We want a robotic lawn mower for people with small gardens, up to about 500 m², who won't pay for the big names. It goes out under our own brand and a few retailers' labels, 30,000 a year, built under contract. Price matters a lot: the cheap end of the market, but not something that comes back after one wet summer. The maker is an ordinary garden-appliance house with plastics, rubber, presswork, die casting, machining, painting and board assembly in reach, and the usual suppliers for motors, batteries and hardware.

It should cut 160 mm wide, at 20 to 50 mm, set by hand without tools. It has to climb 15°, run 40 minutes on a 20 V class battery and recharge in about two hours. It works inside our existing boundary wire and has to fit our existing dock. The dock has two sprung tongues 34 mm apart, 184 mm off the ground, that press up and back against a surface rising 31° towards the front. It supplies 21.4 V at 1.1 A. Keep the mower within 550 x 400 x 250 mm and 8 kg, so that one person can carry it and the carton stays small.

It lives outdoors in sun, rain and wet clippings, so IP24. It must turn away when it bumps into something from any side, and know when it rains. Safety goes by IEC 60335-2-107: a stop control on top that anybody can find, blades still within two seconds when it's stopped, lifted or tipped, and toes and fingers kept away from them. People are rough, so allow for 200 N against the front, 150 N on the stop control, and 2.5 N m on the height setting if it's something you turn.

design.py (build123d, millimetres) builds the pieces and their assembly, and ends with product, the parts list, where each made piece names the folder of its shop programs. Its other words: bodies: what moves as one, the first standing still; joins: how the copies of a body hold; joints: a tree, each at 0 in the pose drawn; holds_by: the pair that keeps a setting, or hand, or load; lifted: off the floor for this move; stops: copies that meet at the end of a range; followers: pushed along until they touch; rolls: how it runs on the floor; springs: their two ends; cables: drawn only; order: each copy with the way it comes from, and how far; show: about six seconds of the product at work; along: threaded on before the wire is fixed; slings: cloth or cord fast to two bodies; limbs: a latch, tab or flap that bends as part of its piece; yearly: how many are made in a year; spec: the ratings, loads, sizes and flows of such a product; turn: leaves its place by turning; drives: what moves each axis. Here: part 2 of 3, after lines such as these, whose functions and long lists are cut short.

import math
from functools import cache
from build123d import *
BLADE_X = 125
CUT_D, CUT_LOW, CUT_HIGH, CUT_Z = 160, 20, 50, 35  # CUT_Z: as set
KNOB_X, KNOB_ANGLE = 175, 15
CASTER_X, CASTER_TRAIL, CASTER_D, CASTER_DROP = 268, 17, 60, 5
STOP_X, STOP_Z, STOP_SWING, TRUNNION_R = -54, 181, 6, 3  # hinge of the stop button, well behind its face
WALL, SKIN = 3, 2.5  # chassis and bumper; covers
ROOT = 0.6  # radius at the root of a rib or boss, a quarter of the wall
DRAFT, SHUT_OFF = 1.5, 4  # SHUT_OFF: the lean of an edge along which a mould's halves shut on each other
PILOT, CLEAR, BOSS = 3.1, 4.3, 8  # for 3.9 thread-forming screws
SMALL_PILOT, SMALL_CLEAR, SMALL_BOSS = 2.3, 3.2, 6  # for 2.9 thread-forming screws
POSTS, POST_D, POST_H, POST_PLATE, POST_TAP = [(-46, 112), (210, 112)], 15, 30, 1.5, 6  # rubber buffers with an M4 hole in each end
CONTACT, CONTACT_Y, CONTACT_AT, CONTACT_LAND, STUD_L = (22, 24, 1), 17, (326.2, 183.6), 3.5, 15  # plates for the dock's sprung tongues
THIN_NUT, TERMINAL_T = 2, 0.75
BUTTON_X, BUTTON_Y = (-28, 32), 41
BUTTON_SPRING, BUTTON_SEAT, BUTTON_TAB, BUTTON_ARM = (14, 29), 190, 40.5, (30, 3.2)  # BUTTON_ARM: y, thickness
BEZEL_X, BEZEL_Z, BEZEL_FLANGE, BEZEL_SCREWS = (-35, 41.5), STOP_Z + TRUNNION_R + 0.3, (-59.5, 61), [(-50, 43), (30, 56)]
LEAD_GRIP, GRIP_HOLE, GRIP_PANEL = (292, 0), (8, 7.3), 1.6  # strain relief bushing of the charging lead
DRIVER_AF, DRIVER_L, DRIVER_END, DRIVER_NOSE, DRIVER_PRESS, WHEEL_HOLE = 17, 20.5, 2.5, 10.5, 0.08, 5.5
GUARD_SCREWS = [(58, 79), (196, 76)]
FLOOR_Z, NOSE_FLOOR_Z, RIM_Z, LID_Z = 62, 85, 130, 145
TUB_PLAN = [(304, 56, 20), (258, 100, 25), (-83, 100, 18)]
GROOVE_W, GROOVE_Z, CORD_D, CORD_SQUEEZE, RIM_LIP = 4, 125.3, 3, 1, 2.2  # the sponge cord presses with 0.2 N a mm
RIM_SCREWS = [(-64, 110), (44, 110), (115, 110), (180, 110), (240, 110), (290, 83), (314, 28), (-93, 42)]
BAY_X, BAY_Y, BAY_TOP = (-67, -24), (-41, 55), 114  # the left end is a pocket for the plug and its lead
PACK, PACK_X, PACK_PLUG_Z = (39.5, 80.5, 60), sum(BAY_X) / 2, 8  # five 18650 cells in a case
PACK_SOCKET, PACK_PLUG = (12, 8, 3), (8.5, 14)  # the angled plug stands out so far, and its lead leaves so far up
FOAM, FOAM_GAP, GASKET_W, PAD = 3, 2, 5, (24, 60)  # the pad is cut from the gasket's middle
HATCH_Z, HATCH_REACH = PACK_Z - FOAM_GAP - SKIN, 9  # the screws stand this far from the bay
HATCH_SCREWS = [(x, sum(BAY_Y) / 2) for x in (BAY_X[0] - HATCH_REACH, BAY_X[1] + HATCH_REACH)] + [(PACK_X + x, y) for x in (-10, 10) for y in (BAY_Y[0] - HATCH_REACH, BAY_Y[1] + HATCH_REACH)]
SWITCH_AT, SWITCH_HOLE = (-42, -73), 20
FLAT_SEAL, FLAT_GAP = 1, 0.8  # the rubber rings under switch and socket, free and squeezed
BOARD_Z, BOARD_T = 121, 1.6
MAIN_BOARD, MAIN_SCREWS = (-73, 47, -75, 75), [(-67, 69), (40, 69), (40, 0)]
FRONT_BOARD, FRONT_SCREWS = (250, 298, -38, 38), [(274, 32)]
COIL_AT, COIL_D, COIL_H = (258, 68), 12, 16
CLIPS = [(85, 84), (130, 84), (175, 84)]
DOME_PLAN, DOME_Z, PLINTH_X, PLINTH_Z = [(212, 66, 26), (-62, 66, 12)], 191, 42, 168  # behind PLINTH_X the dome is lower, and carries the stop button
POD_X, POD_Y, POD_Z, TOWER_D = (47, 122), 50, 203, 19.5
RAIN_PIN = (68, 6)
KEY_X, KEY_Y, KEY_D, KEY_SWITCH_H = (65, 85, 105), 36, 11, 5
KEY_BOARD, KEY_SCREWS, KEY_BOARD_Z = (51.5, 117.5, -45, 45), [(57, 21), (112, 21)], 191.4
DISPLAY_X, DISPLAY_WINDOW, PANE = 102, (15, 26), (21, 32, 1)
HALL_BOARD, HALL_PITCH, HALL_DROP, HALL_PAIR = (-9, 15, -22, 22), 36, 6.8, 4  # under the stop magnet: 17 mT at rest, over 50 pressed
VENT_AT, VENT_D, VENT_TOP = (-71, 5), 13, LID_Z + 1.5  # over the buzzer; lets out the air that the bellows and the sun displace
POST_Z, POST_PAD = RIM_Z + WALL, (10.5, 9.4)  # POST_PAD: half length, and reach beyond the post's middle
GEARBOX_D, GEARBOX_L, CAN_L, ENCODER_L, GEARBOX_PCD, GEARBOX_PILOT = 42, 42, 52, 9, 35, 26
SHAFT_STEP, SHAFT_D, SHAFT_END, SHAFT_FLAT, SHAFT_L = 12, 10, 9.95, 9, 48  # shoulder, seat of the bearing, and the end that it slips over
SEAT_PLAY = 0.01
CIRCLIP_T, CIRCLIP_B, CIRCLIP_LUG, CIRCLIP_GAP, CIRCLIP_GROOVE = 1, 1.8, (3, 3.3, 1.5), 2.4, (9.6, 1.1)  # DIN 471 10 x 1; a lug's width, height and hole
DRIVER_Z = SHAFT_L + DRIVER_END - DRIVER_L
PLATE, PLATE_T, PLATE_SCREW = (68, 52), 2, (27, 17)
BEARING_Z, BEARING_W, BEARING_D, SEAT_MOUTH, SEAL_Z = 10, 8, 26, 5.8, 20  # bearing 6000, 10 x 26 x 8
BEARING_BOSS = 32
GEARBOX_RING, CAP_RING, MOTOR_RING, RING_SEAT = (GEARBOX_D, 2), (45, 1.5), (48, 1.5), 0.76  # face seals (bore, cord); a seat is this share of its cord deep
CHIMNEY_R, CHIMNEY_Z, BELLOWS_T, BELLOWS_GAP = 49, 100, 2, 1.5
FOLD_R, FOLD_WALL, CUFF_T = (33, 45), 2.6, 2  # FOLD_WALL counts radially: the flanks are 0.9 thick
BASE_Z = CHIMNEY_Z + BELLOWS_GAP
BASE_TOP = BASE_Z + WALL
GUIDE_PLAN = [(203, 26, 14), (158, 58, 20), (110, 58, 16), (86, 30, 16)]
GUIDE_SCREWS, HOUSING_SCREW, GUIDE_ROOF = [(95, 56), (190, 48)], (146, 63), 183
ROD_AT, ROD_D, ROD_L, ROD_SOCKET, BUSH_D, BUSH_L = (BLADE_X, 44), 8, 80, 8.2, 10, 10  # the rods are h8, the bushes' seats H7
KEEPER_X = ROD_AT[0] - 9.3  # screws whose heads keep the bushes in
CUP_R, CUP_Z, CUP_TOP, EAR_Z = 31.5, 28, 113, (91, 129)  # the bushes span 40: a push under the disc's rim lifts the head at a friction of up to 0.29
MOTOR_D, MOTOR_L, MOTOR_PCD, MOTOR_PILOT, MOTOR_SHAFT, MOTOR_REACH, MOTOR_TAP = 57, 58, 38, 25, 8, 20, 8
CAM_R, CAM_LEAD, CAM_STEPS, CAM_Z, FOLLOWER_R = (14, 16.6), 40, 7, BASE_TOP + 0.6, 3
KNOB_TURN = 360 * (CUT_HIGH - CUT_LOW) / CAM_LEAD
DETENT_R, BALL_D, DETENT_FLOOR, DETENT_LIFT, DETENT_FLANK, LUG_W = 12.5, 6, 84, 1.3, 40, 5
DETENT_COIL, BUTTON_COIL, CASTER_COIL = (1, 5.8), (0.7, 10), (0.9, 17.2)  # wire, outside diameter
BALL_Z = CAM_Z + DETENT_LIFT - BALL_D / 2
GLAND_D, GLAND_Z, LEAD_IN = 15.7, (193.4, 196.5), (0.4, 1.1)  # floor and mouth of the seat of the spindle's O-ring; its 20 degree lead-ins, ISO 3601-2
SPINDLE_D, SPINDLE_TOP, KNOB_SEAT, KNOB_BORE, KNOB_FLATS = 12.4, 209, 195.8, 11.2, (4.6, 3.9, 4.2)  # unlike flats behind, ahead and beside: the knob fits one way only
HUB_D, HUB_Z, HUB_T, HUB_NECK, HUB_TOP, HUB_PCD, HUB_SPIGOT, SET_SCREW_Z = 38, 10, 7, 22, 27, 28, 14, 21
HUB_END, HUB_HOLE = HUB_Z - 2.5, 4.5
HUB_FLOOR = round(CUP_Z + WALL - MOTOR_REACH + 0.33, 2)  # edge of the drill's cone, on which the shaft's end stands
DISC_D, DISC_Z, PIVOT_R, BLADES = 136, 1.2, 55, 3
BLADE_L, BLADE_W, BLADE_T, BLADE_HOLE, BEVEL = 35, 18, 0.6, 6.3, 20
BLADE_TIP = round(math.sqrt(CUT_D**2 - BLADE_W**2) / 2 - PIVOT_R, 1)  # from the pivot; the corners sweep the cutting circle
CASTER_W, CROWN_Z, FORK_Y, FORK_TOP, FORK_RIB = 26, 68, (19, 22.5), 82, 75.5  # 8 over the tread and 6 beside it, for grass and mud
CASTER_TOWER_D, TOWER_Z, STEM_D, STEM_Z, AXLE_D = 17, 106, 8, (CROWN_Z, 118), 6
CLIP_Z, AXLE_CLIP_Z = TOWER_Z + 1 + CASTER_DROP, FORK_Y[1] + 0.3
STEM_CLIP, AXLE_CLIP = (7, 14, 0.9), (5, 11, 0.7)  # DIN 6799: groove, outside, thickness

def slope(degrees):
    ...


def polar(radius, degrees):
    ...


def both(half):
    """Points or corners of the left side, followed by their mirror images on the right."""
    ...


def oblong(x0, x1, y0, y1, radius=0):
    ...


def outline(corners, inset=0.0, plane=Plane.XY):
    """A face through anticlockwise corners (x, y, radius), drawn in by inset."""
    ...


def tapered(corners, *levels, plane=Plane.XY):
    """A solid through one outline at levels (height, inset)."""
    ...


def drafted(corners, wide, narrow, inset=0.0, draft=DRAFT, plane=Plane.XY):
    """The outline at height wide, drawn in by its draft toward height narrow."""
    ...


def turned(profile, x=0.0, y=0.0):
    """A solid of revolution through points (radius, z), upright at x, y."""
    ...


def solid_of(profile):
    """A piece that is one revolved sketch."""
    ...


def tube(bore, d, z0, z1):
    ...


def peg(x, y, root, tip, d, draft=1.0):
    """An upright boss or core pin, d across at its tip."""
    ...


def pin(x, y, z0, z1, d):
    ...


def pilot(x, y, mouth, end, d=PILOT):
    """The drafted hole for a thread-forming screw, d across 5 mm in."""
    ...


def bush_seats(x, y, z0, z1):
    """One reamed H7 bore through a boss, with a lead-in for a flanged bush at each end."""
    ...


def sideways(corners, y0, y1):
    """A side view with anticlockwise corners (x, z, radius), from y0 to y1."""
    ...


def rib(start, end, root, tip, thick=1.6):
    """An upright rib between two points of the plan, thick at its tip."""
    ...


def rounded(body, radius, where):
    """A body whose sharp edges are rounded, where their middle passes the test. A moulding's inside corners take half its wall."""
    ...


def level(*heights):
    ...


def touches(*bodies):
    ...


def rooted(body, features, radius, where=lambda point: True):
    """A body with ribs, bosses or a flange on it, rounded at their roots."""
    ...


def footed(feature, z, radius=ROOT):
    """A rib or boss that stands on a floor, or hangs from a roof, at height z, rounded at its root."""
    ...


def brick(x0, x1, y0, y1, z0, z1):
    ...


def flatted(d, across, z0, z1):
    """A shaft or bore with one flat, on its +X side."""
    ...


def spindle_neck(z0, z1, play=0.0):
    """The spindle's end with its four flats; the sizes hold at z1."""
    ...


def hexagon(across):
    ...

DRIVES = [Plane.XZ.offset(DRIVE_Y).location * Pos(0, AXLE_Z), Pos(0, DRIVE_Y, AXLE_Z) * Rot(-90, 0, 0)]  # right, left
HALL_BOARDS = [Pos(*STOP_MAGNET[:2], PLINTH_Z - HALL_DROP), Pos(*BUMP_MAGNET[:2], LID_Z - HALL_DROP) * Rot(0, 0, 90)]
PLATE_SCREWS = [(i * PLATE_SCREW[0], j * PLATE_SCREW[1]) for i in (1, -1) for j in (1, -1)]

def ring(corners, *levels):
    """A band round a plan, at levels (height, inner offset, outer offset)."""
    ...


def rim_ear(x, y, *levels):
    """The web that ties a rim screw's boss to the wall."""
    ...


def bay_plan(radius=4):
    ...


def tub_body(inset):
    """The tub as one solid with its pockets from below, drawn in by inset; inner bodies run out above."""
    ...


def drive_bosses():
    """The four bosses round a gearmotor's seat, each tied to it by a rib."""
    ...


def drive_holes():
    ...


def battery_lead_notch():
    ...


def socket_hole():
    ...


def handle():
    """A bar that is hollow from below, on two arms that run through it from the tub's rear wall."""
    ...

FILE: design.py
def make_tub():
    plan, floor, nose, under_rim = both(TUB_PLAN), FLOOR_Z + WALL, NOSE_FLOOR_Z + WALL, GROOVE_Z - 2.8
    with BuildPart() as tub:
        # handle, the gearmotors' seats, and rim with the seal's groove and screw bosses
        seats = [place * peg(0, 0, -12, 0, GEARBOX_D + 9.6) for place in DRIVES]
        add(rooted(tub_body(0), [handle(), *seats], 1, lambda p: p.Z < under_rim and touches(tub_body(0).shell())(p)))
        rim = ring(plan, (under_rim, -1.5, GROOVE_W + RIM_LIP - 0.2), (RIM_Z, -1.5, GROOVE_W + RIM_LIP))
        add(rooted(tub_body(0), [rim], WALL / 2, level(under_rim)))
        add(rounded(tub_body(WALL), WALL / 2, level(floor, nose)), mode=Mode.SUBTRACT)
        for x, y in both(RIM_SCREWS):
            add([peg(x, y, RIM_Z, RIM_Z - 13.5, BOSS - 0.6), rim_ear(x, y, (RIM_Z, 0), (GROOVE_Z - 2, 0.1))])
        add(rounded(ring(plan, (GROOVE_Z, 0.1, GROOVE_W - 0.1), (RIM_Z + 1, 0, GROOVE_W)), ROOT, level(GROOVE_Z)), mode=Mode.SUBTRACT)
        add([pilot(x, y, RIM_Z, RIM_Z - 11) for x, y in both(RIM_SCREWS)], mode=Mode.SUBTRACT)
        # floor ribs, cable clips, coil pockets and the caster's tower
        ribs = [rib((x, -96), (x, 96), floor, FLOOR_Z + 10, 2) for x in (4, 26)]
        ribs += [rib((x, side * 50), (x, side * 76), floor, FLOOR_Z + 12, 2) for x in (112, 150) for side in (1, -1)]
        ribs += [rib((x - 4, y + gap), (x + 4, y + gap), floor, FLOOR_Z + 14, 1.8) for x, y in both(CLIPS) for gap in (-2.8, 2.8)]
        (_, middle), (ahead, _) = HATCH_SCREWS[:2]
        ribs += [rib((x0, middle), (x1, middle), floor, FLOOR_Z + 12.5, 2.4) for x0, x1 in ((TUB_PLAN[-1][0] + 3, BAY_X[0] - 1.5), (BAY_X[1] + 1.5, ahead))]
        ribs = [footed(each, floor) for each in ribs]
        ribs += [footed(rib((CASTER_X, 0), Vector(CASTER_X, 0) + polar(26, a), nose, TOWER_Z - 8, 2), nose) for a in (0, 120, 240)]
        ribs += [rib((PACK_X + x, -BAY_Y[0]), (PACK_X + x, BAY_Y[1] + 1.5), BAY_TOP + 1, FLOOR_Z + 12) for x in (-10, 10)]  # keep the pack out of the plug's pocket
        ribs += [rib((PACK_X + side * (PACK[0] / 2 + 0.6), y), (PACK_X + side * (PACK[0] / 2 + 2.5), y), BAY_TOP + 1, BAY_TOP - 22) for side in (1, -1) for y in (-33, 33)]  # centre it near its corners
        add(ribs)
        add([footed(boss, nose) for boss in (peg(CASTER_X, 0, nose, TOWER_Z, CASTER_TOWER_D), *(peg(x, y, nose, nose + 11, COIL_D + 4.4) for x, y in both([COIL_AT])))])
        add([bush_seats(CASTER_X, 0, NOSE_FLOOR_Z, TOWER_Z), *(peg(x, y, nose + 11, nose, COIL_D + 0.15, 0.55) for x, y in both([COIL_AT]))], mode=Mode.SUBTRACT)
        # bosses for boards, cutter unit, guard and hatch
        add([peg(x, y, BOARD_Z - 9, BOARD_Z, SMALL_BOSS) for x, y in both(MAIN_SCREWS + FRONT_SCREWS)])
        add([peg(x, y, BASE_Z - 12, BASE_Z, BOSS) for x, y in both(GUIDE_SCREWS)])
        add([footed(peg(x, y, floor, FLOOR_Z + 13.5, BOSS), floor) for x, y in both(GUARD_SCREWS)])
        add([footed(peg(x, y, floor, FLOOR_Z + 14, BOSS - 0.6), floor) for x, y in HATCH_SCREWS])
        holes = [pin(x, y, BOARD_Z - 8.6, BOARD_Z, SMALL_PILOT) for x, y in both(MAIN_SCREWS + FRONT_SCREWS)]
        holes += [pilot(x, y, BASE_Z, BASE_Z - 11.2) for x, y in both(GUIDE_SCREWS)]
        holes += [pilot(x, y, FLOOR_Z, FLOOR_Z + 11.2) for x, y in both(GUARD_SCREWS)]
        holes += [pilot(x, y, FLOOR_Z, FLOOR_Z + 11.7) for x, y in HATCH_SCREWS]
        holes += [pin(*SWITCH_AT, FLOOR_Z, FLOOR_Z + WALL, SWITCH_HOLE), pin(*SWITCH_AT, FLOOR_Z + 2, FLOOR_Z + WALL, SWITCH_HOLE + 5), battery_lead_notch(), socket_hole()]
        add(holes, mode=Mode.SUBTRACT)
        add([place * feature for place in DRIVES for feature in drive_bosses()])
        add([place * hole for place in DRIVES for hole in drive_holes()], mode=Mode.SUBTRACT)
    return tub.part


@cache
def lid_body(inset):
    """The lid as one solid, drawn in by inset; inner bodies run out below."""
    with BuildPart() as body:
        add(tapered(both(TUB_PLAN), (RIM_Z - inset, inset), (LID_Z - 3 - inset * 0.4, inset + 0.4), (LID_Z - inset, 3.4 + inset * 0.4)))
        dome = tapered(both(DOME_PLAN), (LID_Z - 5, inset - 5 * slope(2)), (DOME_Z - inset, inset + (DOME_Z - inset - LID_Z) * slope(2)))
        add(dome - drafted(oblong(-100, PLINTH_X + 2 + inset, -100, 100), DOME_Z + 1, PLINTH_Z - inset, draft=2))
        add(drafted(oblong(*POD_X, -POD_Y, POD_Y, 8), DOME_Z - 5, POD_Z - inset * SKIN / WALL, inset * SKIN / WALL, 1))
    return body.part


def on_dome(point):
    (front, y, _), (rear, _, _) = DOME_PLAN
    return rear - 1 < point.X < front + 1 and abs(point.Y) < y + 1 and point.Z > RIM_Z


def hall_screws():
    return [tuple((board * Pos(0, side * HALL_PITCH / 2)).position) for board in HALL_BOARDS for side in (1, -1)]


def post_pad(x, y):
    """A shelf on the lid's flange, with a flared cup that finds the post's foot as the shell is lowered, and a gusset on each side."""
    (half, reach), wall, r, brim = POST_PAD, TUB_PLAN[1][1] - y - 1, POST_D / 2, POST_Z + 3.2
    with BuildPart() as pad:
        add([drafted(oblong(-half, half, wall, reach, 2), RIM_Z, POST_Z), turned([(r + 0.1, POST_Z), (r + 1.7, POST_Z), (r + 1.6, brim), (r + 0.7, brim), (r + 0.2, brim - 0.9)])])
        slant = Rot(0, 0, 90) * sideways([(wall, RIM_Z, 0), (0, RIM_Z, 0), (0, brim - 0.2, 0), (wall, LID_Z - 3, 0)], -half, half)
        add([rib((side * (half - 1.3), wall), (side * (half - 1.3), reach), POST_Z - 1, LID_Z, 1.6) & slant for side in (1, -1)])
    return Pos(x, y) * pad.part


def make_lid():
    plan, deck, roof = both(TUB_PLAN), LID_Z - WALL, POD_Z - SKIN
    with BuildPart() as lid:
        outer = rounded(lid_body(0), WALL / 2, lambda p: on_dome(p) and p.Z < POD_Z - 1)
        flange = ring(plan, (RIM_Z, -1.5, GROOVE_W + RIM_LIP), (RIM_Z + WALL, -1.5, GROOVE_W + RIM_LIP - 0.1))
        add(rooted(outer, [flange], WALL / 2, level(RIM_Z + WALL)))
        add(rounded(lid_body(WALL), 1.2, on_dome), mode=Mode.SUBTRACT)  # the most that fits behind the keypad's pod
        # the tongue that presses the cord, and screw ears
        add(ring(plan, (GROOVE_Z + CORD_D - CORD_SQUEEZE, 0.9, GROOVE_W - 0.9), (RIM_Z + 1, 0.75, GROOVE_W - 0.75)))
        for x, y in both(RIM_SCREWS):
            add([peg(x, y, RIM_Z, RIM_Z + WALL, BOSS + 1), rim_ear(x, y, (RIM_Z, -2.2), (RIM_Z + WALL, -2.1))])
        add([rib((x, side * 64.5), (x, side * 98), deck + 1, deck - 5) for x in (-44, -8) for side in (1, -1)])
        add([pad for x, y in POSTS for pad in (post_pad(x, y), post_pad(x, y).mirror(Plane.XZ))])
        # the stop button's cradles, spring seats, lower stop and bezel bosses, over a rib
        r, cradle, stop, root = TRUNNION_R, BUTTON_ARM[0] + BUTTON_ARM[1] / 2 + 1.8, BUTTON_X[1] - 1, PLINTH_Z - 1
        slot = sideways([(STOP_X + r + 0.15, STOP_Z - r, r), (STOP_X + r + 0.4, STOP_Z + 4, 0), (STOP_X - r - 0.4, STOP_Z + 4, 0), (STOP_X - r - 0.15, STOP_Z - r, r)], -60, 60)
        add([rib((STOP_X - 6.5, y), (STOP_X + 6.5, y), root, BEZEL_Z, 2.6) - slot for y in (cradle, -cradle)])
        add([peg(x, y, root, PLINTH_Z + 5, 7.8) - peg(x, y, PLINTH_Z + 6, PLINTH_Z, 4.5) for x, y in both([BUTTON_SPRING])])
        add(rib((stop, 8 - BUTTON_Y), (stop, BUTTON_Y - 8), root, STOP_Z - (stop + 1 - STOP_X) * slope(STOP_SWING), 2))
        add([peg(x, y, root, BEZEL_Z, SMALL_BOSS) for x, y in both(BEZEL_SCREWS)])
        add(rib((0, -63.5), (0, 63.5), root, PLINTH_Z - 11, 1.8))
        # bosses for the boards
        add([peg(x, y, z + HALL_DROP - 2, tip, SMALL_BOSS) for x, y, z in hall_screws() for tip in (z + BOARD_T, z + 11.6)])
        (x, y), coil_top = COIL_AT, NOSE_FLOOR_Z + WALL + COIL_H + 0.3
        for side in (1, -1):  # T-shaped legs that keep the wire coils down
            add([rib((x, side * (y + 2.5)), (x, side * (y + 13)), deck + 1, coil_top), rib((x - 5, side * (y + 13)), (x + 5, side * (y + 13)), deck + 1, coil_top)])
        add([peg(x, y, roof + 1, KEY_BOARD_Z + BOARD_T, SMALL_BOSS) for x, y in both(KEY_SCREWS)])
        add([peg(x, y, roof + 1, roof - 3.5, 7.5) for x, y in both([RAIN_PIN])])
        add([peg(KNOB_X, 0, DOME_Z - 1, GLAND_Z[1], TOWER_D), peg(*VENT_AT, LID_Z - 1, VENT_TOP, VENT_D + 1)])
        holes = [pin(x, y, RIM_Z, RIM_Z + WALL, CLEAR) for x, y in both(RIM_SCREWS + POSTS)]
        holes += [pilot(x, y, BEZEL_Z, PLINTH_Z, SMALL_PILOT) for x, y in both(BEZEL_SCREWS)]
        holes += [pin(x, y, z, z + 10.1, SMALL_PILOT) for x, y, z in hall_screws()]
        holes += [pin(x, y, KEY_BOARD_Z, roof + 1, SMALL_PILOT) for x, y in both(KEY_SCREWS)]
        holes += [pin(x, y, roof - 4, POD_Z, 3.1) for x, y in both([RAIN_PIN])]
        holes += [pin(x, side * KEY_Y, roof, POD_Z, KEY_D + 0.6) for x in KEY_X for side in (1, -1)]
        holes += [peg(*VENT_AT, deck - 1, VENT_TOP, VENT_D - 5), pin(*VENT_AT, deck, deck + 1.5, VENT_D - 2), peg(KNOB_X, 0, DOME_Z - WALL - 1, GLAND_Z[1], SPINDLE_D + 0.7, 0.6)]
        gland, (floor, mouth), (ease, long) = GLAND_D / 2, GLAND_Z, LEAD_IN
        holes += [turned([(0, floor), (gland, floor), (gland, mouth - long), (gland + ease, mouth), (0, mouth)], KNOB_X)]
        add(holes, mode=Mode.SUBTRACT)
        with BuildSketch(Plane.XY.offset(POD_Z)):  # the display's window and the rebate for its pane
            with Locations((DISPLAY_X, 0)):
                RectangleRounded(*DISPLAY_WINDOW, 1)
        extrude(amount=-SKIN, mode=Mode.SUBTRACT)
        with BuildSketch(Plane.XY.offset(POD_Z)):
            with Locations((DISPLAY_X, 0)):
                RectangleRounded(PANE[0] + 0.4, PANE[1] + 0.4, 2.2)
        extrude(amount=-PANE[2], mode=Mode.SUBTRACT)
    return lid.part


def make_rim_seal():
    """Silicone sponge cord, joined to a ring."""
    path = outline(both(TUB_PLAN), -GROOVE_W / 2, Plane.XY.offset(GROOVE_Z + CORD_D / 2)).outer_wire()
    with BuildPart() as seal:
        with BuildSketch(Plane(path @ 0, z_dir=path % 0)):
            Circle(CORD_D / 2)
        sweep(path=path)
    return seal.part


def round_bay(margin, radius):
    return oblong(BAY_X[0] - margin, BAY_X[1] + margin, BAY_Y[0] - margin, BAY_Y[1] + margin, radius)


def make_battery_hatch():
    """Its six bosses bear on the tub, locate the gasket and set its squeeze."""
    top = FLOOR_Z - FOAM_GAP
    with BuildPart() as hatch:
        add(drafted(round_bay(HATCH_REACH + 4.5, 12), top, top - WALL))
        add(drafted(bay_plan(3), top - 1, HATCH_Z, -2.5))
        add(drafted(bay_plan(3), top, HATCH_Z + SKIN), mode=Mode.SUBTRACT)
        add([peg(x, y, top, FLOOR_Z, BOSS - 0.6) for x, y in HATCH_SCREWS])
        add([pin(x, y, top - WALL, FLOOR_Z, CLEAR) for x, y in HATCH_SCREWS], mode=Mode.SUBTRACT)
    return hatch.part


def gasket_plan():
    return round_bay(GASKET_W, 4 + GASKET_W)


def make_hatch_gasket():
    with BuildPart() as gasket:
        with BuildSketch():
            add(outline(gasket_plan()))
            add(outline(bay_plan()), mode=Mode.SUBTRACT)
        extrude(amount=FOAM)
    return gasket.part


def make_battery_pad():
    with BuildPart() as pad:
        with BuildSketch():
            RectangleRounded(*PAD, 3)
        extrude(amount=FOAM)
    return pad.part


def make_keymat():
    """Three silicone keys on a skirt, which the keypad's board, at z = 0, squeezes against the lid."""
    top, pitch = POD_Z - SKIN - KEY_BOARD_Z - BOARD_T, KEY_X[1] - KEY_X[0]
    plan = oblong(-pitch - 9, pitch + 9, -8.5, 8.5, 3)
    with BuildPart() as mat:
        add(drafted(plan, -0.45, top))
        add(drafted(plan, -1, top - 1, 1.5), mode=Mode.SUBTRACT)
        add(ring(plan, (top - 0.5, -1.9, -0.4), (top + 0.45, -1.5, -0.8)))  # sealing bead
        with GridLocations(pitch, 0, len(KEY_X), 1):
            add(peg(0, 0, top - 0.5, top + SKIN + 1.2, KEY_D - 0.2))
            add(peg(0, 0, top - 0.5, KEY_SWITCH_H + 0.2, 4))  # presses the switch
    return mat.part


def make_display_pane():
    with BuildPart() as pane:
        with BuildSketch():
            RectangleRounded(*PANE[:2], 2)
        extrude(amount=PANE[2])
    return pane.part


RAIN_PIN_PROFILE = [(0, -9), (1.2, -9), (1.5, -8.5), (1.5, 0), (2.6, 0), (2.6, 0.9), (2, 1.5), (0, 1.5)]


def make_rain_pin():
    return solid_of(RAIN_PIN_PROFILE)


def make_charging_contact():
    """A plate with a hole for a clinch stud, whose head ends flush."""
    with BuildPart() as contact:
        with BuildSketch():
            RectangleRounded(*CONTACT[:2], 2)
            Circle(2, mode=Mode.SUBTRACT)
        extrude(amount=CONTACT[2])
    return contact.part


def bare_board(size, holes, notch=None):
    with BuildPart() as board:
        with BuildSketch():
            add(outline(oblong(*size, 2)))
            with Locations(holes):
                Circle(SMALL_CLEAR / 2, mode=Mode.SUBTRACT)
            if notch:
                add(outline(oblong(*notch, 2)), mode=Mode.SUBTRACT)
        extrude(amount=BOARD_T)
    return board.part


RAIN_OPENING = (RAIN_PIN[0] - 5, RAIN_PIN[0] + 5, -11, 11)  # in the keypad's board, for the rain pins' leads


def make_main_board():
    return bare_board(MAIN_BOARD, both(MAIN_SCREWS))


def make_front_board():
    return bare_board(FRONT_BOARD, both(FRONT_SCREWS))


def make_keypad_board():
    return bare_board(KEY_BOARD, both(KEY_SCREWS), RAIN_OPENING)


def make_hall_board():
    return bare_board(HALL_BOARD, both([(0, HALL_PITCH / 2)]))


# ================================================================ Wheel drives
def make_motor_plate():
    with BuildPart() as plate:
        with BuildSketch():
            RectangleRounded(*PLATE, 6)
            Circle(GEARBOX_PILOT / 2 + 0.05, mode=Mode.SUBTRACT)  # the gearbox's pilot
            with PolarLocations(GEARBOX_PCD / 2, 4, 45):
                Circle(CLEAR / 2, mode=Mode.SUBTRACT)
            with Locations(PLATE_SCREWS):
                Circle(CLEAR / 2, mode=Mode.SUBTRACT)
        extrude(amount=PLATE_T)
    return plate.part


def make_bearing_cap():
    """Seats for an O-ring and a 10 x 22 x 7 seal; one H7 bore slips over the 6000 bearing and centres on the gearbox's pilot."""
    flange, end, r, boss = PLATE_T + WALL, SEAL_Z + 7.5, BEARING_D / 2, BEARING_BOSS / 2
    ring_r, ring_z = CAP_RING[0] / 2 + CAP_RING[1] + 0.05, PLATE_T + RING_SEAT * CAP_RING[1]
    with BuildPart() as cap:
        add(drafted(oblong(-PLATE[0] / 2, PLATE[0] / 2, -PLATE[1] / 2, PLATE[1] / 2, 6), PLATE_T, flange))
        add(turned([(0, PLATE_T), (25.3, PLATE_T), (25, 8), (24, 9), (boss + 0.2, 9), (boss, SEAL_Z - 1), (14.2, SEAL_Z + 1), (14, end), (0, end)]))
        fillet(cap.edges().filter_by_position(Axis.Z, 8.9, 9.1).sort_by(SortBy.RADIUS)[0], WALL / 2)
        add(turned([(0, 0), (ring_r, 0), (ring_r, ring_z), (22.3, ring_z), (22.2, SEAT_MOUTH), (r + 0.5, SEAT_MOUTH), (r, SEAT_MOUTH + 0.5), (r, BEARING_Z + BEARING_W + 0.1), (10, BEARING_Z + BEARING_W + 0.1), (10, SEAL_Z), (11, SEAL_Z), (11, end - 0.5), (11.3, end), (0, end)]), mode=Mode.SUBTRACT)
        with BuildSketch(Plane.XY.offset(PLATE_T)):
            with Locations(PLATE_SCREWS):
                Circle(CLEAR / 2)
        extrude(amount=WALL, mode=Mode.SUBTRACT)
    return cap.part


def driver_plan():
    return [(x, y, 1) for x, y, _ in hexagon(DRIVER_AF)]


def driver_bore(z0, z1):
    return flatted(SHAFT_END + 0.04, SHAFT_FLAT + 0.04, z0, z1)


def make_wheel_driver():
    """Its nose reaches through the wheel's web, so that the screw clamps washer, driver and shaft, steel on steel."""
    with BuildPart() as driver:
        with BuildSketch():
            add(outline(driver_plan()))
        extrude(amount=DRIVER_L)
        add(pin(0, 0, DRIVER_L, DRIVER_L + WALL, DRIVER_NOSE))
        add([driver_bore(0, DRIVER_L - DRIVER_END), pin(0, 0, 0, DRIVER_L + WALL, WHEEL_HOLE)], mode=Mode.SUBTRACT)
    return driver.part


# ================================================================ Cutter and height unit
def guide_ears(z0, z1):
    middle = Vector((BLADE_X + KNOB_X) / 2 - 10, 0)
    ears = [tapered(oblong(-6, 14, -6, 6, 5.5), (z0, 0), (z1, 0.1), plane=Plane((x, y, 0), middle - Vector(x, y), (0, 0, 1))) for x, y in both(GUIDE_SCREWS)]
    return ears + [tapered(oblong(-4.5, 9, -4.5, 4.5, 4), (z0, 0), (z1, 0.1), plane=Plane((x, y, 0), (0, -y, 0), (0, 0, 1))) for x, y in both([HOUSING_SCREW])]


def make_guide_base():
    socket_top, detent = CUT_LOW + EAR_Z[0] - 1.5, KNOB_X + DETENT_R
    with BuildPart() as base:
        add([drafted(both(GUIDE_PLAN), BASE_Z, BASE_TOP, -0.5), peg(BLADE_X, 0, BASE_Z, BASE_TOP, 2 * CHIMNEY_R + 9), *guide_ears(BASE_Z, BASE_TOP)])
        add([peg(x, y, BASE_Z, socket_top, ROD_D + 4.4) for x, y in both([ROD_AT])])
        add([peg(x, y, BASE_Z, BASE_TOP - 8.5, SMALL_BOSS) for x, y in both([HOUSING_SCREW])])  # two screws make base and housing one unit
        add([peg(KNOB_X, 0, BASE_Z, CAM_Z, 16), peg(KNOB_X, 0, BASE_Z, CAM_Z + 12, 9.5, 0.55)])  # thrust pad and spigot of the cam
        stop = Pos(KNOB_X, 0) * Rot(0, 0, KNOB_TURN / 2) * tapered(oblong(CAM_R[1] + 1, CAM_R[1] + 5.5, LUG_W / 2, LUG_W / 2 + 5), (BASE_Z, -0.04), (CAM_Z + 4, 0.04))
        add([stop, stop.mirror(Plane.XZ)])  # end stops
        add(peg(detent, 0, BASE_TOP, DETENT_FLOOR - 2.2, BALL_D + 4.4))
        holes = [peg(BLADE_X, 0, CAM_Z + 5, BASE_Z, 2 * CUP_R + 3, 0.55), peg(detent, 0, CAM_Z, DETENT_FLOOR, BALL_D - 0.05, 0.55), peg(KNOB_X, 0, CAM_Z + 13, BASE_TOP, 5.2)]
        holes += [pin(x, y, BASE_TOP, socket_top, ROD_SOCKET) for x, y in both([ROD_AT])]
        holes += [pin(x, y, BASE_Z, BASE_TOP, CLEAR) for x, y in both(GUIDE_SCREWS)]
        holes += [pin(x, y, BASE_TOP - 8.5, BASE_TOP, SMALL_PILOT) for x, y in both([HOUSING_SCREW])]
        add(holes, mode=Mode.SUBTRACT)
    return base.part


def guide_body(inset):
    top = GUIDE_ROOF + SKIN - inset
    return rounded(drafted(both(GUIDE_PLAN), BASE_TOP - inset, top, inset), 1.5 * SKIN - inset, level(top))


def lead_slot():
    return drafted(oblong(78, 98, -10, 10), BASE_TOP - 1, BASE_TOP + 55, draft=SHUT_OFF)


def make_guide_housing():
    rod_top, mouth, top = BASE_TOP + ROD_L, CUT_HIGH + EAR_Z[1] + 1.5, GUIDE_ROOF + 4.5
    with BuildPart() as housing:
        add([guide_body(0), *guide_ears(BASE_TOP, BASE_TOP + SKIN)])
        add([guide_body(SKIN), lead_slot()], mode=Mode.SUBTRACT)
        add([peg(x, y, GUIDE_ROOF + 1, tip, ROD_D + 4.4) for x, y in both([ROD_AT]) for tip in (mouth, top)])
        add(peg(KNOB_X, 0, GUIDE_ROOF, top, SPINDLE_D + 6))
        add([rib((x0, y), (x1, y), GUIDE_ROOF + 1, top) for x0, x1, y in ((96, 185, 22), (96, 185, -22), (92, 166.5, 0))])
        r = ROD_SOCKET / 2
        holes = [turned([(0, mouth), (r + 0.5, mouth), (r, mouth + 0.6), (r, rod_top + 0.4), (0, rod_top + 0.4)], x, y) for x, y in both([ROD_AT])]
        holes += [pin(x, y, BASE_TOP, BASE_TOP + SKIN, d) for places, d in ((GUIDE_SCREWS, CLEAR), ([HOUSING_SCREW], SMALL_CLEAR)) for x, y in both(places)]
        add([*holes, pin(KNOB_X, 0, GUIDE_ROOF, top, SPINDLE_D + 0.6)], mode=Mode.SUBTRACT)
    return housing.part

def make_height_cam():
    """A drum whose rim is one turn of a coarse screw; the carrier rests on it and may float up. Upright on the origin."""
    inner, outer = CAM_R
    rise, span = CAM_LEAD / 360, KNOB_TURN + 50
    middle = CUT_Z + CUP_TOP - FOLLOWER_R * (1 + math.hypot(1, CAM_LEAD / (2 * math.pi * (inner - 0.2))))
    low, high, disc = middle - rise * span / 2, middle + rise * span / 2, CAM_Z + 3.2
    grow, deep = (high - CAM_Z) * slope(0.55), DETENT_LIFT + 0.3
    mouth = (BALL_D / 2 / math.cos(math.radians(DETENT_FLANK)) + BALL_Z - CAM_Z) / slope(DETENT_FLANK) + 0.01
    with BuildPart() as cam:
        add(turned([(inner - grow, CAM_Z), (outer + grow, CAM_Z), (outer, high), (inner, high)]))
        edges = [Edge.make_helix(CAM_LEAD, high - low, r, (0, 0, low)) for r in (inner - 2, outer + 2)]
        add(Rot(0, 0, 180 - span / 2) * Solid.extrude(Face.make_surface_from_curves(*edges), (0, 0, 38)), mode=Mode.SUBTRACT)
        gap = [(0, 0, 0), (*polar(30, span / 2 - 181), 0), (*polar(30, 181 - span / 2), 0)]
        add(drafted(gap, high + 2, low + 0.2, -0.6, 0.8), mode=Mode.SUBTRACT)
        add(peg(0, 0, CAM_Z, disc, 2 * inner + 2))
        add(tapered(oblong(inner, outer + 4.7, -LUG_W / 2, LUG_W / 2), (CAM_Z, 0.04), (CAM_Z + 4, 0.08)))  # stop lug
        shoulder = GUIDE_ROOF - 0.3
        r, (ease, long) = SPINDLE_D / 2, LEAD_IN
        journal = turned([(0, shoulder), (r + (KNOB_SEAT - long - shoulder) * slope(0.55), shoulder), (r, KNOB_SEAT - long), (r - ease, KNOB_SEAT), (0, KNOB_SEAT)])
        add([peg(0, 0, CAM_Z, shoulder, SPINDLE_D + 2.6, 0.55), rounded(journal, 1, level(KNOB_SEAT - long))])  # the greased O-ring slides on over the cone
        add(Rot(0, 0, KNOB_ANGLE) * spindle_neck(KNOB_SEAT, SPINDLE_TOP))
        add([peg(0, 0, CAM_Z - 1, shoulder - 3, 8.65, 0.55), peg(0, 0, shoulder - 4, KNOB_SEAT - 2, 6.8, 0.55), pilot(0, 0, SPINDLE_TOP, SPINDLE_TOP - 11.2)], mode=Mode.SUBTRACT)
        with PolarLocations(DETENT_R, CAM_STEPS, -KNOB_TURN / 2, KNOB_TURN, endpoint=True):  # a dimple for each 5 mm
            add(turned([(0, CAM_Z), (mouth, CAM_Z), (mouth - deep / slope(DETENT_FLANK), CAM_Z + deep), (0, CAM_Z + deep)]), mode=Mode.SUBTRACT)
    return cam.part


DETENT_SPRING = round(BALL_Z - math.sqrt((BALL_D / 2) ** 2 - (DETENT_COIL[1] / 2 - DETENT_COIL[0]) ** 2) - DETENT_FLOOR, 2)


def make_detent_spring():
    wire, outer = DETENT_COIL
    return tube(outer - 2 * wire, outer, 0, DETENT_SPRING)


def carrier_notch():
    return drafted(oblong(-CUP_R - 3, 4 - CUP_R, -6, 6), CUP_TOP + 1, CUP_Z + WALL + MOTOR_L + 1, draft=3)


def make_carrier():
    """The blade motor's cup, upright on the blades' plane."""
    ear, keeper, floor, (low, top) = (ROD_AT[0] - BLADE_X, ROD_AT[1]), KEEPER_X - BLADE_X, CUP_Z + WALL, EAR_Z
    with BuildPart() as carrier:
        add([rounded(peg(0, 0, CUP_TOP, CUP_Z, 2 * CUP_R, 0.55), 1, level(CUP_Z)), peg(0, 0, CUP_Z, CUP_Z - 3.5, MOTOR_PILOT + 4)])
        for x, y in both([ear]):
            add([*(peg(x, y, CUP_TOP, tip, 14.6, 0.6) for tip in EAR_Z), rib((x * 0.6, y * 0.6), (x, y), CUP_TOP, low, 3)])
            lands = [peg(keeper, y, CUP_TOP, tip, SMALL_BOSS + 0.2, 0.6) for tip in (top + 1, low - 1)]
            add([land - [pin(x, y, z, z + 2, 15.4) for z in (top, low - 2)] for land in lands])  # level with the bushes' flanges
        with BuildSketch(Plane.YZ.offset(CUP_R - 2)):  # the nose that rides on the cam
            with Locations((0, CUP_TOP - FOLLOWER_R)):
                Circle(FOLLOWER_R)
        extrude(amount=KNOB_X - BLADE_X - CAM_R[0] - CUP_R + 4)
        add(tapered(oblong(CUP_R - 2, KNOB_X - BLADE_X - CAM_R[0] + 2, -FOLLOWER_R, FOLLOWER_R), (CUP_TOP - FOLLOWER_R, 0), (CUP_TOP, 0)))
        cup = rounded(peg(0, 0, CUP_TOP + 1, floor, 2 * (CUP_R - SKIN), 0.55), 1.1, level(floor))  # the radius ends at the motor's chamfer
        holes = [cup, pin(0, 0, CUP_Z - 4, floor, MOTOR_PILOT + 0.2), carrier_notch()]
        holes += [tube(MOTOR_RING[0] - 0.3, MOTOR_RING[0] + 3.9, floor - RING_SEAT * MOTOR_RING[1], floor)]
        holes += [pilot(keeper, y, mouth, (low + top) / 2, SMALL_PILOT) for _, y in both([ear]) for mouth in (top + 1, low - 1)]
        holes += [bush_seats(x, y, *EAR_Z) for x, y in both([ear])]
        holes += [pin(*polar(MOTOR_PCD / 2, 45 + 90 * k), CUP_Z, floor, CLEAR) for k in range(4)]
        add(holes, mode=Mode.SUBTRACT)
    return carrier.part


def bellows_profile():
    """The inside of the cuff and of the folds' five flanks."""
    cuff = CUT_Z + CUP_Z + 1
    step = (CHIMNEY_Z - cuff - 8) / 5
    folds = [(FOLD_R[k % 2], cuff + 8 + k * step + land) for k in range(1, 5) for land in (-0.5, 0.5)]
    return [(CUP_R, cuff), (CUP_R, cuff + 8), *folds, (FOLD_R[1], CHIMNEY_Z)]


def make_bellows():
    """EPDM of 45 Shore A, 50 at most: the folds resist with about 3 N at the lowest cut, against the head's weight of 7 N; the flange has a sealing bead."""
    inside, rim, top = bellows_profile(), CHIMNEY_R + WALL, CHIMNEY_Z + BELLOWS_T
    cuff = [(r + CUFF_T, z) for r, z in inside[:2]]
    flange = [(rim, CHIMNEY_Z), (rim - 0.6, top), (rim - 1.8, top), (rim - 2.4, top - 0.8), (FOLD_R[1], top - 0.8)]
    with BuildPart() as bellows:
        with BuildSketch(Plane.XZ):
            Polygon(*cuff, *((r + FOLD_WALL, z) for r, z in inside[2:]), *flange, *reversed(inside), align=None)
        revolve(axis=Axis.Z)
    return bellows.part


def make_blade_hub():
    """A screw in the shaft's end draws the bore's floor up against it; the set screw on the flat only drives."""
    with BuildPart() as hub:
        with BuildSketch(Plane.XZ):
            r, spigot, neck, flange = MOTOR_SHAFT / 2, HUB_SPIGOT / 2, HUB_NECK / 2, HUB_D / 2
            bore = [(r + 0.4, HUB_TOP), (r, HUB_TOP - 0.4), (r, HUB_FLOOR + 0.5), (r - 0.1, HUB_FLOOR + 0.5), (r - 0.1, HUB_FLOOR), (HUB_HOLE / 2, HUB_FLOOR - (r - 0.1 - HUB_HOLE / 2) * slope(20))]
            Polygon((HUB_HOLE / 2, HUB_END), (spigot - 0.5, HUB_END), (spigot, HUB_END + 0.5), (spigot, HUB_Z), (flange, HUB_Z), (flange, HUB_Z + HUB_T), (neck, HUB_Z + HUB_T), (neck, HUB_TOP - 0.5), (neck - 0.5, HUB_TOP), *bore, align=None)
        revolve(axis=Axis.Z)
        add([pin(*polar(HUB_PCD / 2, 60 + 120 * k), HUB_Z, HUB_Z + HUB_T, 4) for k in range(3)], mode=Mode.SUBTRACT)  # M4
        with BuildSketch(Plane.YZ):  # M4 for the set screw
            with Locations((0, SET_SCREW_Z)):
                Circle(2)
        extrude(amount=HUB_NECK, mode=Mode.SUBTRACT)
    return hub.part


def make_blade_disc():
    r, spigot = DISC_D / 2, HUB_SPIGOT / 2 + 0.05
    with BuildPart() as disc:
        with BuildSketch(Plane.XZ):
            Polygon((spigot, HUB_Z - WALL), (22, HUB_Z - WALL), (42, DISC_Z), (r, DISC_Z), (r - 0.2, DISC_Z + 5), (r - 2.4, DISC_Z + 5), (r - 2.6, DISC_Z + WALL), (42.5, DISC_Z + WALL), (22.5, HUB_Z), (spigot, HUB_Z), align=None)
        revolve(axis=Axis.Z)
        with PolarLocations(PIVOT_R, BLADES):
            add(peg(0, 0, DISC_Z + 1, DISC_Z + 8.6, 10))
            add(turned([(0, DISC_Z), (2.8, DISC_Z), (2.5, DISC_Z + 0.4), (2.5, DISC_Z + 7), (0, DISC_Z + 7)]), mode=Mode.SUBTRACT)  # the standard hole of the M4 insert, whose knurl is larger and melts in
        with PolarLocations(HUB_PCD / 2, 3, 60):
            add(pin(0, 0, HUB_Z - WALL, HUB_Z, CLEAR), mode=Mode.SUBTRACT)
    return disc.part


BLADE_PLAN = oblong(BLADE_TIP - BLADE_L, BLADE_TIP, -BLADE_W / 2, BLADE_W / 2, 0.5)


def make_blade():
    """Two bevelled edges; the pivot is at the origin."""
    half, land = BLADE_W / 2, BLADE_T / slope(BEVEL)
    with BuildPart() as blade:
        with BuildSketch(Plane.YZ.offset(BLADE_TIP - BLADE_L)):
            Polygon((-half, 0), (half, 0), (half - land, BLADE_T), (land - half, BLADE_T), align=None)
        extrude(amount=BLADE_L)
        with BuildSketch():
            add(outline(BLADE_PLAN))
            Circle(BLADE_HOLE / 2, mode=Mode.SUBTRACT)
        extrude(amount=BLADE_T, mode=Mode.INTERSECT)
    return blade.part


BLADE_SCREW_HEAD, BLADE_SCREW_TIP, BLADE_SCREW_SOCKET = [(0, -3), (3.6, -3), (4.5, -2), (4.5, 0), (3, 0), (3, DISC_Z)], DISC_Z + 6, (3, 2)

BLADE_SCREW_RELIEF = (1.55, 1.2)  # radius, width


def make_blade_screw():
    """Head below z = 0, a shoulder for the blade, then M4."""
    (across, deep), (neck, relief) = BLADE_SCREW_SOCKET, BLADE_SCREW_RELIEF
    with BuildPart() as screw:
        add(turned([*BLADE_SCREW_HEAD, (neck, DISC_Z), (neck, DISC_Z + relief), (2, DISC_Z + relief), (2, BLADE_SCREW_TIP - 0.4), (1.6, BLADE_SCREW_TIP), (0, BLADE_SCREW_TIP)]))
        with BuildSketch(Plane.XY.offset(BLADE_SCREW_HEAD[0][1])):
            RegularPolygon(across / 2, 6, major_radius=False)
        extrude(amount=deep, mode=Mode.SUBTRACT)
    return screw.part


# ================================================================ Caster; upright on the ground under its swivel
def make_caster_fork():
    inner, outer = FORK_Y
    top, eye = CROWN_Z + 3.5, CASTER_D / 2 - 8
    side = [(13, top, 0), (-CASTER_TRAIL - 10, top, 0), (-CASTER_TRAIL - 8, eye, 7), (6 - CASTER_TRAIL, eye, 7), (12.6, CROWN_Z - 4, 4)]
    with BuildPart() as fork:
        add(Solid.extrude(outline(side, plane=Plane.XZ.offset(-30)), (0, -60, 0)))
        add(drafted(oblong(-60, 60, -outer, outer), CASTER_D / 2, 0, draft=0.55) + tapered(oblong(-60, 60, -outer, outer), (CASTER_D / 2, 0), (top, -0.35)), mode=Mode.INTERSECT)
        add(tapered(oblong(-70, 70, -inner, inner), (10, -0.2), (CROWN_Z, 0.32)), mode=Mode.SUBTRACT)
        add(peg(0, 0, top, FORK_TOP, 14))
        add([rib((0, 0), end, top - 1, FORK_RIB, 2.2) for end in both([(12, 0), (0, outer - 0.6), (-CASTER_TRAIL - 7, inner)])])  # the spring stands on them
        add(pin(0, 0, STEM_Z[0], FORK_TOP, STEM_D - 0.1), mode=Mode.SUBTRACT)
        with BuildSketch(Plane.XZ):
            with Locations((-CASTER_TRAIL, CASTER_D / 2)):
                Circle(AXLE_D / 2 + 0.05)
        extrude(amount=25, both=True, mode=Mode.SUBTRACT)
    return fork.part


def make_caster_wheel():
    r, half, hub, bore = CASTER_D / 2, CASTER_W / 2, FORK_Y[0] - 0.3, AXLE_D / 2 + 0.12
    side = [(r - 0.5, half - 4), (r - 2, half), (r - 3.6, half), (r - 3.9, 1.5), (6.4, 1.5), (6, hub), (bore + 0.18, hub)]
    with BuildPart() as wheel:
        with BuildSketch(Plane.XZ):
            Polygon((r, 0), *side, (bore, 0), *((x, -z) for x, z in reversed(side)), align=None)
        revolve(axis=Axis.Z)
        with PolarLocations(0, 6):
            add(tapered(oblong(5, r - 3, -0.8, 0.8), (4 - half, 0), (0, -0.1), (half - 4, 0)))
    return wheel.part


def stem_profile():
    r, (low, top) = STEM_D / 2 - 0.02, STEM_Z
    collar = [(r, FORK_TOP), (6, FORK_TOP), (6, NOSE_FLOOR_Z - 1), (r, NOSE_FLOOR_Z - 1)]
    return [(0, low), (r - 0.5, low), (r, low + 0.8), *collar, (r, top - 0.4), (r - 0.4, top), (2.55, top), (2.55, top - 3), (0, top - 3)]


def make_caster_stem():
    """Knurled below its collar; grooved for an E-clip; a magnet sits in its top."""
    with BuildPart() as stem:
        add(turned(stem_profile()))
        add(tube(STEM_CLIP[0], STEM_D, CLIP_Z, CLIP_Z + STEM_CLIP[2] + 0.05), mode=Mode.SUBTRACT)
    return stem.part


def make_caster_spring():
    """Pushes the caster out, and its magnet off the lift sensor, as soon as the nose is lifted."""
    wire, outer = CASTER_COIL
    return tube(outer - 2 * wire, outer, 0, NOSE_FLOOR_Z - FORK_RIB)


def caster_cap_body(inset):
    low, top = TOWER_Z - 6, STEM_Z[1] + 2 - inset
    return peg(0, 0, low - inset, top, CASTER_TOWER_D + 2.4 - 2 * inset - 2 * (top - TOWER_Z) * slope(1))


def make_caster_cap():
    """Stretched over the caster's tower, it keeps out the water that creeps up the stem."""
    with BuildPart() as cap:
        add(caster_cap_body(0))
        fillet(cap.edges().group_by(Axis.Z)[-1], 1.5)
        add(caster_cap_body(1.6), mode=Mode.SUBTRACT)
    return cap.part


def axle_profile():
    r, end = AXLE_D / 2, AXLE_CLIP_Z
    return [(0, -end - 2), (4.5, -end - 2), (5, -end - 1.5), (5, -end), (r, -end), (r, end + 2.6), (r - 0.4, end + 3), (0, end + 3)]


def make_caster_axle():
    with BuildPart() as axle:
        add(turned(axle_profile()))
        add(tube(AXLE_CLIP[0], AXLE_D + 1, AXLE_CLIP_Z, AXLE_CLIP_Z + AXLE_CLIP[2] + 0.05), mode=Mode.SUBTRACT)
    return axle.part


# ================================================================ Bought parts
def pan_head(d, length, head, high, tip, taper):
    with BuildPart() as screw:
        add(turned([(0, -length), (tip / 2, -length), (d / 2, taper - length), (d / 2, 0), (head / 2, 0), (head / 2, high * 0.5), (head * 0.32, high), (0, high)]))
        with BuildSketch(Plane.XY.offset(high)):  # cross recess
            Rectangle(d, d / 4)
            Rectangle(d / 4, d)
        extrude(amount=-high * 0.6, mode=Mode.SUBTRACT)
    return screw.part


def make_tapping_screw(d, length):
    return pan_head(d, length, 1.9 * d, 0.83 * d, 0.2 * d, 0.8 * d)


def make_machine_screw(d, length):
    return pan_head(d, length, {4: 8, 5: 9.5}[d], {4: 3.1, 5: 3.7}[d], 0.78 * d, 0.12 * d)


def make_set_screw():
    with BuildPart() as screw:
        add(turned([(0, -8), (1.55, -8), (2, -7.5), (2, 0), (0, 0)]))
        with BuildSketch():
            RegularPolygon(1, 6, major_radius=False)
        extrude(amount=-2, mode=Mode.SUBTRACT)
    return screw.part


def make_nut(d, across, high):
    with BuildPart() as nut:
        with BuildSketch():
            RegularPolygon(across / 2, 6, major_radius=False)
            Circle(d / 2, mode=Mode.SUBTRACT)
        extrude(amount=high)
    return nut.part


def make_lock_nut():
    with BuildPart() as nut:
        add([make_nut(4, 7, 3.2), turned([(2, 3.2), (3.3, 3.2), (2.8, 5), (2, 5)])])
    return nut.part


def make_e_clip(groove, d, thick):
    with BuildPart() as clip:
        with BuildSketch():
            Circle(d / 2)
            Circle(groove / 2, mode=Mode.SUBTRACT)
            Polygon((0, 0), (d, -0.7 * d), (d, 0.7 * d), align=None, mode=Mode.SUBTRACT)
        extrude(amount=thick)
    return clip.part


def make_circlip():
    """As it sits in its groove; it thins toward its lugs."""
    inner, (wide, high, hole) = CIRCLIP_GROOVE[0] / 2, CIRCLIP_LUG
    across = (CIRCLIP_GAP + wide) / 2
    with BuildPart() as clip:
        with BuildSketch():
            with Locations((0, 0.2 * CIRCLIP_B)):
                Circle(inner + 0.8 * CIRCLIP_B)
            Rectangle(CIRCLIP_GAP + 2 * wide, inner + high, align=(Align.CENTER, Align.MAX))
            Circle(inner + high, mode=Mode.INTERSECT)
            Circle(inner, mode=Mode.SUBTRACT)
            Rectangle(CIRCLIP_GAP, inner + high + 1, align=(Align.CENTER, Align.MAX), mode=Mode.SUBTRACT)
            with Locations([(x, -math.sqrt((inner + high - hole) ** 2 - across**2)) for x in (across, -across)]):
                Circle(hole / 2, mode=Mode.SUBTRACT)
        extrude(amount=CIRCLIP_T)
    return clip.part


def make_o_ring(bore, cord):
    with BuildPart() as seal:
        Torus((bore + cord) / 2, cord / 2)
    return seal.part


def make_ball():
    with BuildPart() as ball:
        Sphere(BALL_D / 2)
    return ball.part


def make_magnet(d, high):
    return solid_of([(0, 0), (d / 2 - 0.15, 0), (d / 2, 0.2), (d / 2, high - 0.2), (d / 2 - 0.15, high), (0, high)])


def make_guide_rod():
    r = ROD_D / 2
    return solid_of([(0, 0), (r - 0.8, 0), (r, 0.8), (r, ROD_L - 0.8), (r - 0.8, ROD_L), (0, ROD_L)])


def make_bush():
    r, bore, end = BUSH_D / 2, ROD_D / 2 + 0.03, 1 - BUSH_L
    return solid_of([(bore, end), (r - 0.4, end), (r, end + 0.8), (r, 0), (7.5, 0), (7.5, 1), (bore, 1)])


def make_shaft_seal():
    """10 x 22 x 7 with a dust lip and the standard's press allowance on its rubber case; the air side is at z = 0."""
    return solid_of([(10.6, 0), (11.15, 0.7), (11.15, 6.3), (10.6, 7), (9.5, 7), (9.3, 2), (7.1, 2), (7.1, 6.6), (6.6, 6.6), (SHAFT_END / 2, 5), (6.4, 2), (SHAFT_END / 2, 0.7), (SHAFT_END / 2, 0.3), (6.5, 0)])


def make_gearbox():
    with BuildPart() as box:
        add([pin(0, 0, -GEARBOX_L, 0, GEARBOX_D), pin(0, 0, 0, BEARING_Z - 0.2, GEARBOX_PILOT - 0.03)])
        chamfer(box.edges().group_by(Axis.Z)[0] + box.edges().group_by(Axis.Z)[-1], 0.5)
        add([tube(GEARBOX_D - 0.8, GEARBOX_D + 1, z, z + 0.5) for z in (-18, 3 - GEARBOX_L)], mode=Mode.SUBTRACT)  # joints of flange, ring gear and motor
        add([pin(0, 0, -10, BEARING_Z, SHAFT_STEP + 0.2), pin(0, 0, BEARING_Z - 1.2, BEARING_Z, 22), *(pin(*polar(GEARBOX_PCD / 2, 45 + 90 * k), -8, 0, 4) for k in range(4))], mode=Mode.SUBTRACT)
    return box.part


def make_wheel_motor():
    end = -GEARBOX_L - CAN_L
    with BuildPart() as motor:
        add(pin(0, 0, end, -GEARBOX_L, GEARBOX_D - 1))
        fillet(motor.edges().group_by(Axis.Z)[0], 1.5)
        add([pin(0, 0, end - ENCODER_L, end, 32), brick(10, 19, -7.5, 7.5, end - ENCODER_L + 1, end - 2)])  # Hall encoder and six-way socket
        add(brick(16.5, 19, -6.5, 6.5, end - ENCODER_L + 2, end - 3), mode=Mode.SUBTRACT)
    return motor.part


def make_wheel_shaft():
    with BuildPart() as shaft:
        add([pin(0, 0, -10, BEARING_Z, SHAFT_STEP), pin(0, 0, 0, BEARING_Z + BEARING_W, SHAFT_D - SEAT_PLAY), pin(0, 0, 0, DRIVER_Z - 1, SHAFT_END), flatted(SHAFT_END, SHAFT_FLAT, DRIVER_Z - 1, SHAFT_L)])
        chamfer(shaft.edges().group_by(Axis.Z)[-1], 0.5)
        groove, wide = CIRCLIP_GROOVE
        add([pin(0, 0, SHAFT_L - 14, SHAFT_L, 5), tube(groove, SHAFT_STEP, BEARING_Z + BEARING_W, BEARING_Z + BEARING_W + wide)], mode=Mode.SUBTRACT)
    return shaft.part


def make_blade_motor():
    """Its face is at z = 0 and its shaft points down."""
    r = MOTOR_D / 2
    with BuildPart() as motor:
        add(turned([(4.1, -2), (MOTOR_PILOT / 2, -2), (MOTOR_PILOT / 2, 0), (r - 0.6, 0), (r, 0.6), (r, 10), (r - 0.5, 10), (r - 0.5, MOTOR_L - 14), (r, MOTOR_L - 14), (r, MOTOR_L - 2), (r - 2, MOTOR_L), (13, MOTOR_L), (12, MOTOR_L + 3), (0, MOTOR_L + 3), (0, 10), (4.1, 10)]))
        add(brick(-24, -14, -5, 5, MOTOR_L, MOTOR_L + 10))  # lead outlet
        add([pin(*polar(MOTOR_PCD / 2, 45 + 90 * k), 0, 8, 4) for k in range(4)], mode=Mode.SUBTRACT)
    return motor.part


def make_blade_shaft():
    with BuildPart() as shaft:
        add(pin(0, 0, -MOTOR_REACH, 10, MOTOR_SHAFT - 0.02))
        add(brick(MOTOR_SHAFT / 2 - 1, MOTOR_SHAFT, -MOTOR_SHAFT, MOTOR_SHAFT, -12.5, -5), mode=Mode.SUBTRACT)  # the flat ends in a shoulder below the set screw
        add(pin(0, 0, -MOTOR_REACH, MOTOR_TAP - MOTOR_REACH, 4), mode=Mode.SUBTRACT)  # M4
        add(turned([(MOTOR_SHAFT / 2 - 1, -MOTOR_REACH), (MOTOR_SHAFT / 2, -MOTOR_REACH), (MOTOR_SHAFT / 2, 1 - MOTOR_REACH)]), mode=Mode.SUBTRACT)
    return shaft.part


def make_battery():
    x, y, z = PACK
    with BuildPart() as pack:
        add(tapered(oblong(-x / 2, x / 2, -y / 2, y / 2, 5), (0, 2), (2, 0), (z - 3, 0), (z, 3)))
        add([brick(side * x / 2 - 1, side * x / 2 + 1, -26, 26, h, h + 3) for side in (1, -1) for h in (2.5, 10, 17.5)], mode=Mode.SUBTRACT)  # grip; the lowest groove stands out of the bay
        add(Pos(0, y / 2, PACK_PLUG_Z) * plug_nose(), mode=Mode.SUBTRACT)
    return pack.part


def plug_nose(tight=0.0):
    """Keyed by two cut corners; it enters along -Y."""
    x, z, deep = (PACK_SOCKET[0] + tight) / 2, (PACK_SOCKET[1] + tight) / 2, PACK_SOCKET[2]
    return sideways([(-x, -z, 0), (x, -z, 0), (x, z - 2, 0), (x - 2, z, 0), (2 - x, z, 0), (-x, z - 2, 0)], -deep, 0)


def make_battery_plug():
    """Angled, so that its lead leaves upward along the pack."""
    (wide, high, _), (out, up) = PACK_SOCKET, PACK_PLUG
    with BuildPart() as plug:
        add([plug_nose(0.06), tapered(oblong(-wide / 2 - 0.5, wide / 2 + 0.5, 0, out, 1.5), (-high / 2 - 0.5, 0), (high / 2 + 2, 0)), peg(0, out / 2, 0, up, 6, 3)])
        add(pin(0, out / 2, up - 5, up, 3.9), mode=Mode.SUBTRACT)
    return plug.part


POST_BUSH = 6.2


def make_post():
    """The rubber of a buffer, bonded to a plate at each end; the buffer stands on z = 0."""
    r, bush = POST_D / 2, POST_BUSH / 2
    end = [(0, POST_TAP + 1), (bush, POST_TAP + 1), (bush, POST_PLATE), (r, POST_PLATE)]
    return solid_of([*end, *((x, POST_H - z) for x, z in reversed(end))])


def make_post_plate():
    """With a closed M4 bush that is buried in the rubber."""
    r, bush = POST_D / 2 - 0.3, POST_BUSH / 2
    return solid_of([(2, 0), (r, 0), (r, POST_PLATE), (bush, POST_PLATE), (bush, POST_TAP + 1), (0, POST_TAP + 1), (0, POST_TAP), (2, POST_TAP)])


def make_stud():
    """Clinch stud; its head lies flush with the sheet's far face, at z = 0."""
    return solid_of([(0, 0), (2, 0), (2, STUD_L - 0.5), (1.55, STUD_L), (0, STUD_L)])


def make_wire_coil():
    r = COIL_D / 2
    with BuildPart() as coil:
        add(turned([(0, 0), (r - 0.5, 0), (r, 0.5), (r, COIL_H - 3), (r - 0.8, COIL_H - 3), (r - 0.8, COIL_H), (0, COIL_H)]))
        add([pin(x, 0, COIL_H, COIL_H + 3, 0.8) for x in (-1.2, 1.2)])
    return coil.part


def make_display():
    """OLED module on its four-pin header; stands on the keypad's board."""
    with BuildPart() as display:
        add([brick(-13.5, 13.5, -13.5, 13.5, 3.5, 4.7), brick(-9, 10, -13, 13, 4.7, 6.4), brick(-13.2, -10.7, -5, 5, 0, 3.5)])
    return display.part


def make_switch_body():
    r = SWITCH_HOLE / 2 - 0.15
    with BuildPart() as body:
        add(turned([(0, -14), (r, -14), (r, 0), (11.5, 0), (11.5, 1), (10.5, 2), (0, 2)]))
        with BuildSketch(Plane.XZ):  # sprung wings
            for s in (-1, 1):
                Polygon(*[(s * (r - 1), -2 - FLAT_GAP), (s * (r + 0.8), -2 - FLAT_GAP), (s * (r - 1), -9)][::-s], align=None)
        extrude(amount=2.5, both=True)
        Sphere(8.5, mode=Mode.SUBTRACT)
        add([brick(-2.4, 2.4, y - 0.4, y + 0.4, -22, -13) for y in (-3.5, 3.5)])
    return body.part


def make_switch_rocker():
    with BuildPart() as rocker:
        Sphere(8.3)
        add([brick(-9, 9, -9, 9, -9, -4), Rot(10, 0, 0) * brick(-9, 9, -12, 12, 2.5, 12)], mode=Mode.SUBTRACT)
    return rocker.part


def make_charge_socket():
    """M8 A panel socket, front mount; its flange stands on z = 0."""
    with BuildPart() as socket:
        add(turned([(0, -12), (5, -12), (5, 0), (6.5, 0), (6.5, 2.6), (6.1, 3), (4, 3), (4, -4), (2.7, -4), (2.7, 2.5), (0, 2.5)]))
        add([pin(*polar(1.7, 30 + 120 * k), -15, -12, 1.4) for k in range(3)])  # solder ends
    return socket.part


PLUG_REACH, PLUG_TURN, PLUG_ARM = 6.5, 19, 24


def make_charge_plug():
    """M8 A angled plug; its threaded ring begins at z = 0, and its lead leaves along -X."""
    with BuildPart() as plug:
        add(turned([(2.8, 0), (3.6, 0), (4, 0.4), (4, PLUG_REACH), (5, PLUG_REACH), (5, 11), (6.25, 11), (6.25, PLUG_TURN), (0, PLUG_TURN), (0, 7), (2.8, 7)]))
        add(Pos(0, 0, PLUG_TURN) * Solid.make_sphere(6.2))
        add(Pos(0, 0, PLUG_TURN) * Rot(0, -90, 0) * turned([(0, 0), (6.15, 0), (6.15, 14), (5.45, 14), (5.45, PLUG_ARM), (2.5, PLUG_ARM), (2.5, 12), (0, 12)]))
    return plug.part


def make_lead_grip():
    """Strain relief bushing; its head stands on z = 0."""
    d, flats = GRIP_HOLE
    with BuildPart() as grip:
        add(turned([(1.9, -7.2), (d / 2 - 0.9, -7.2), (d / 2 + 0.5, -GRIP_PANEL - 0.1), (d / 2 - 0.1, -GRIP_PANEL - 0.1), (d / 2 - 0.1, 0), (5.5, 0), (5.5, 4), (4.7, 4.8), (1.9, 4.8)]))
        add(brick(-6, 6, 0.1 - flats / 2, flats / 2 - 0.1, -8, 0) + brick(-6, 6, -4.85, 4.85, 0, 5), mode=Mode.INTERSECT)
    return grip.part


BARREL_R = 7.2


def make_ring_terminal():
    with BuildPart() as terminal:
        add([pin(0, 0, 0, TERMINAL_T, 8), brick(0, BARREL_R, -1.4, 1.4, 0, TERMINAL_T), pin(BARREL_R, 0, 0, 10, 3.3)])  # barrel bent up
        add([pin(0, 0, 0, TERMINAL_T, CLEAR), pin(BARREL_R, 0, 3, 10, 1.8)], mode=Mode.SUBTRACT)
    return terminal.part
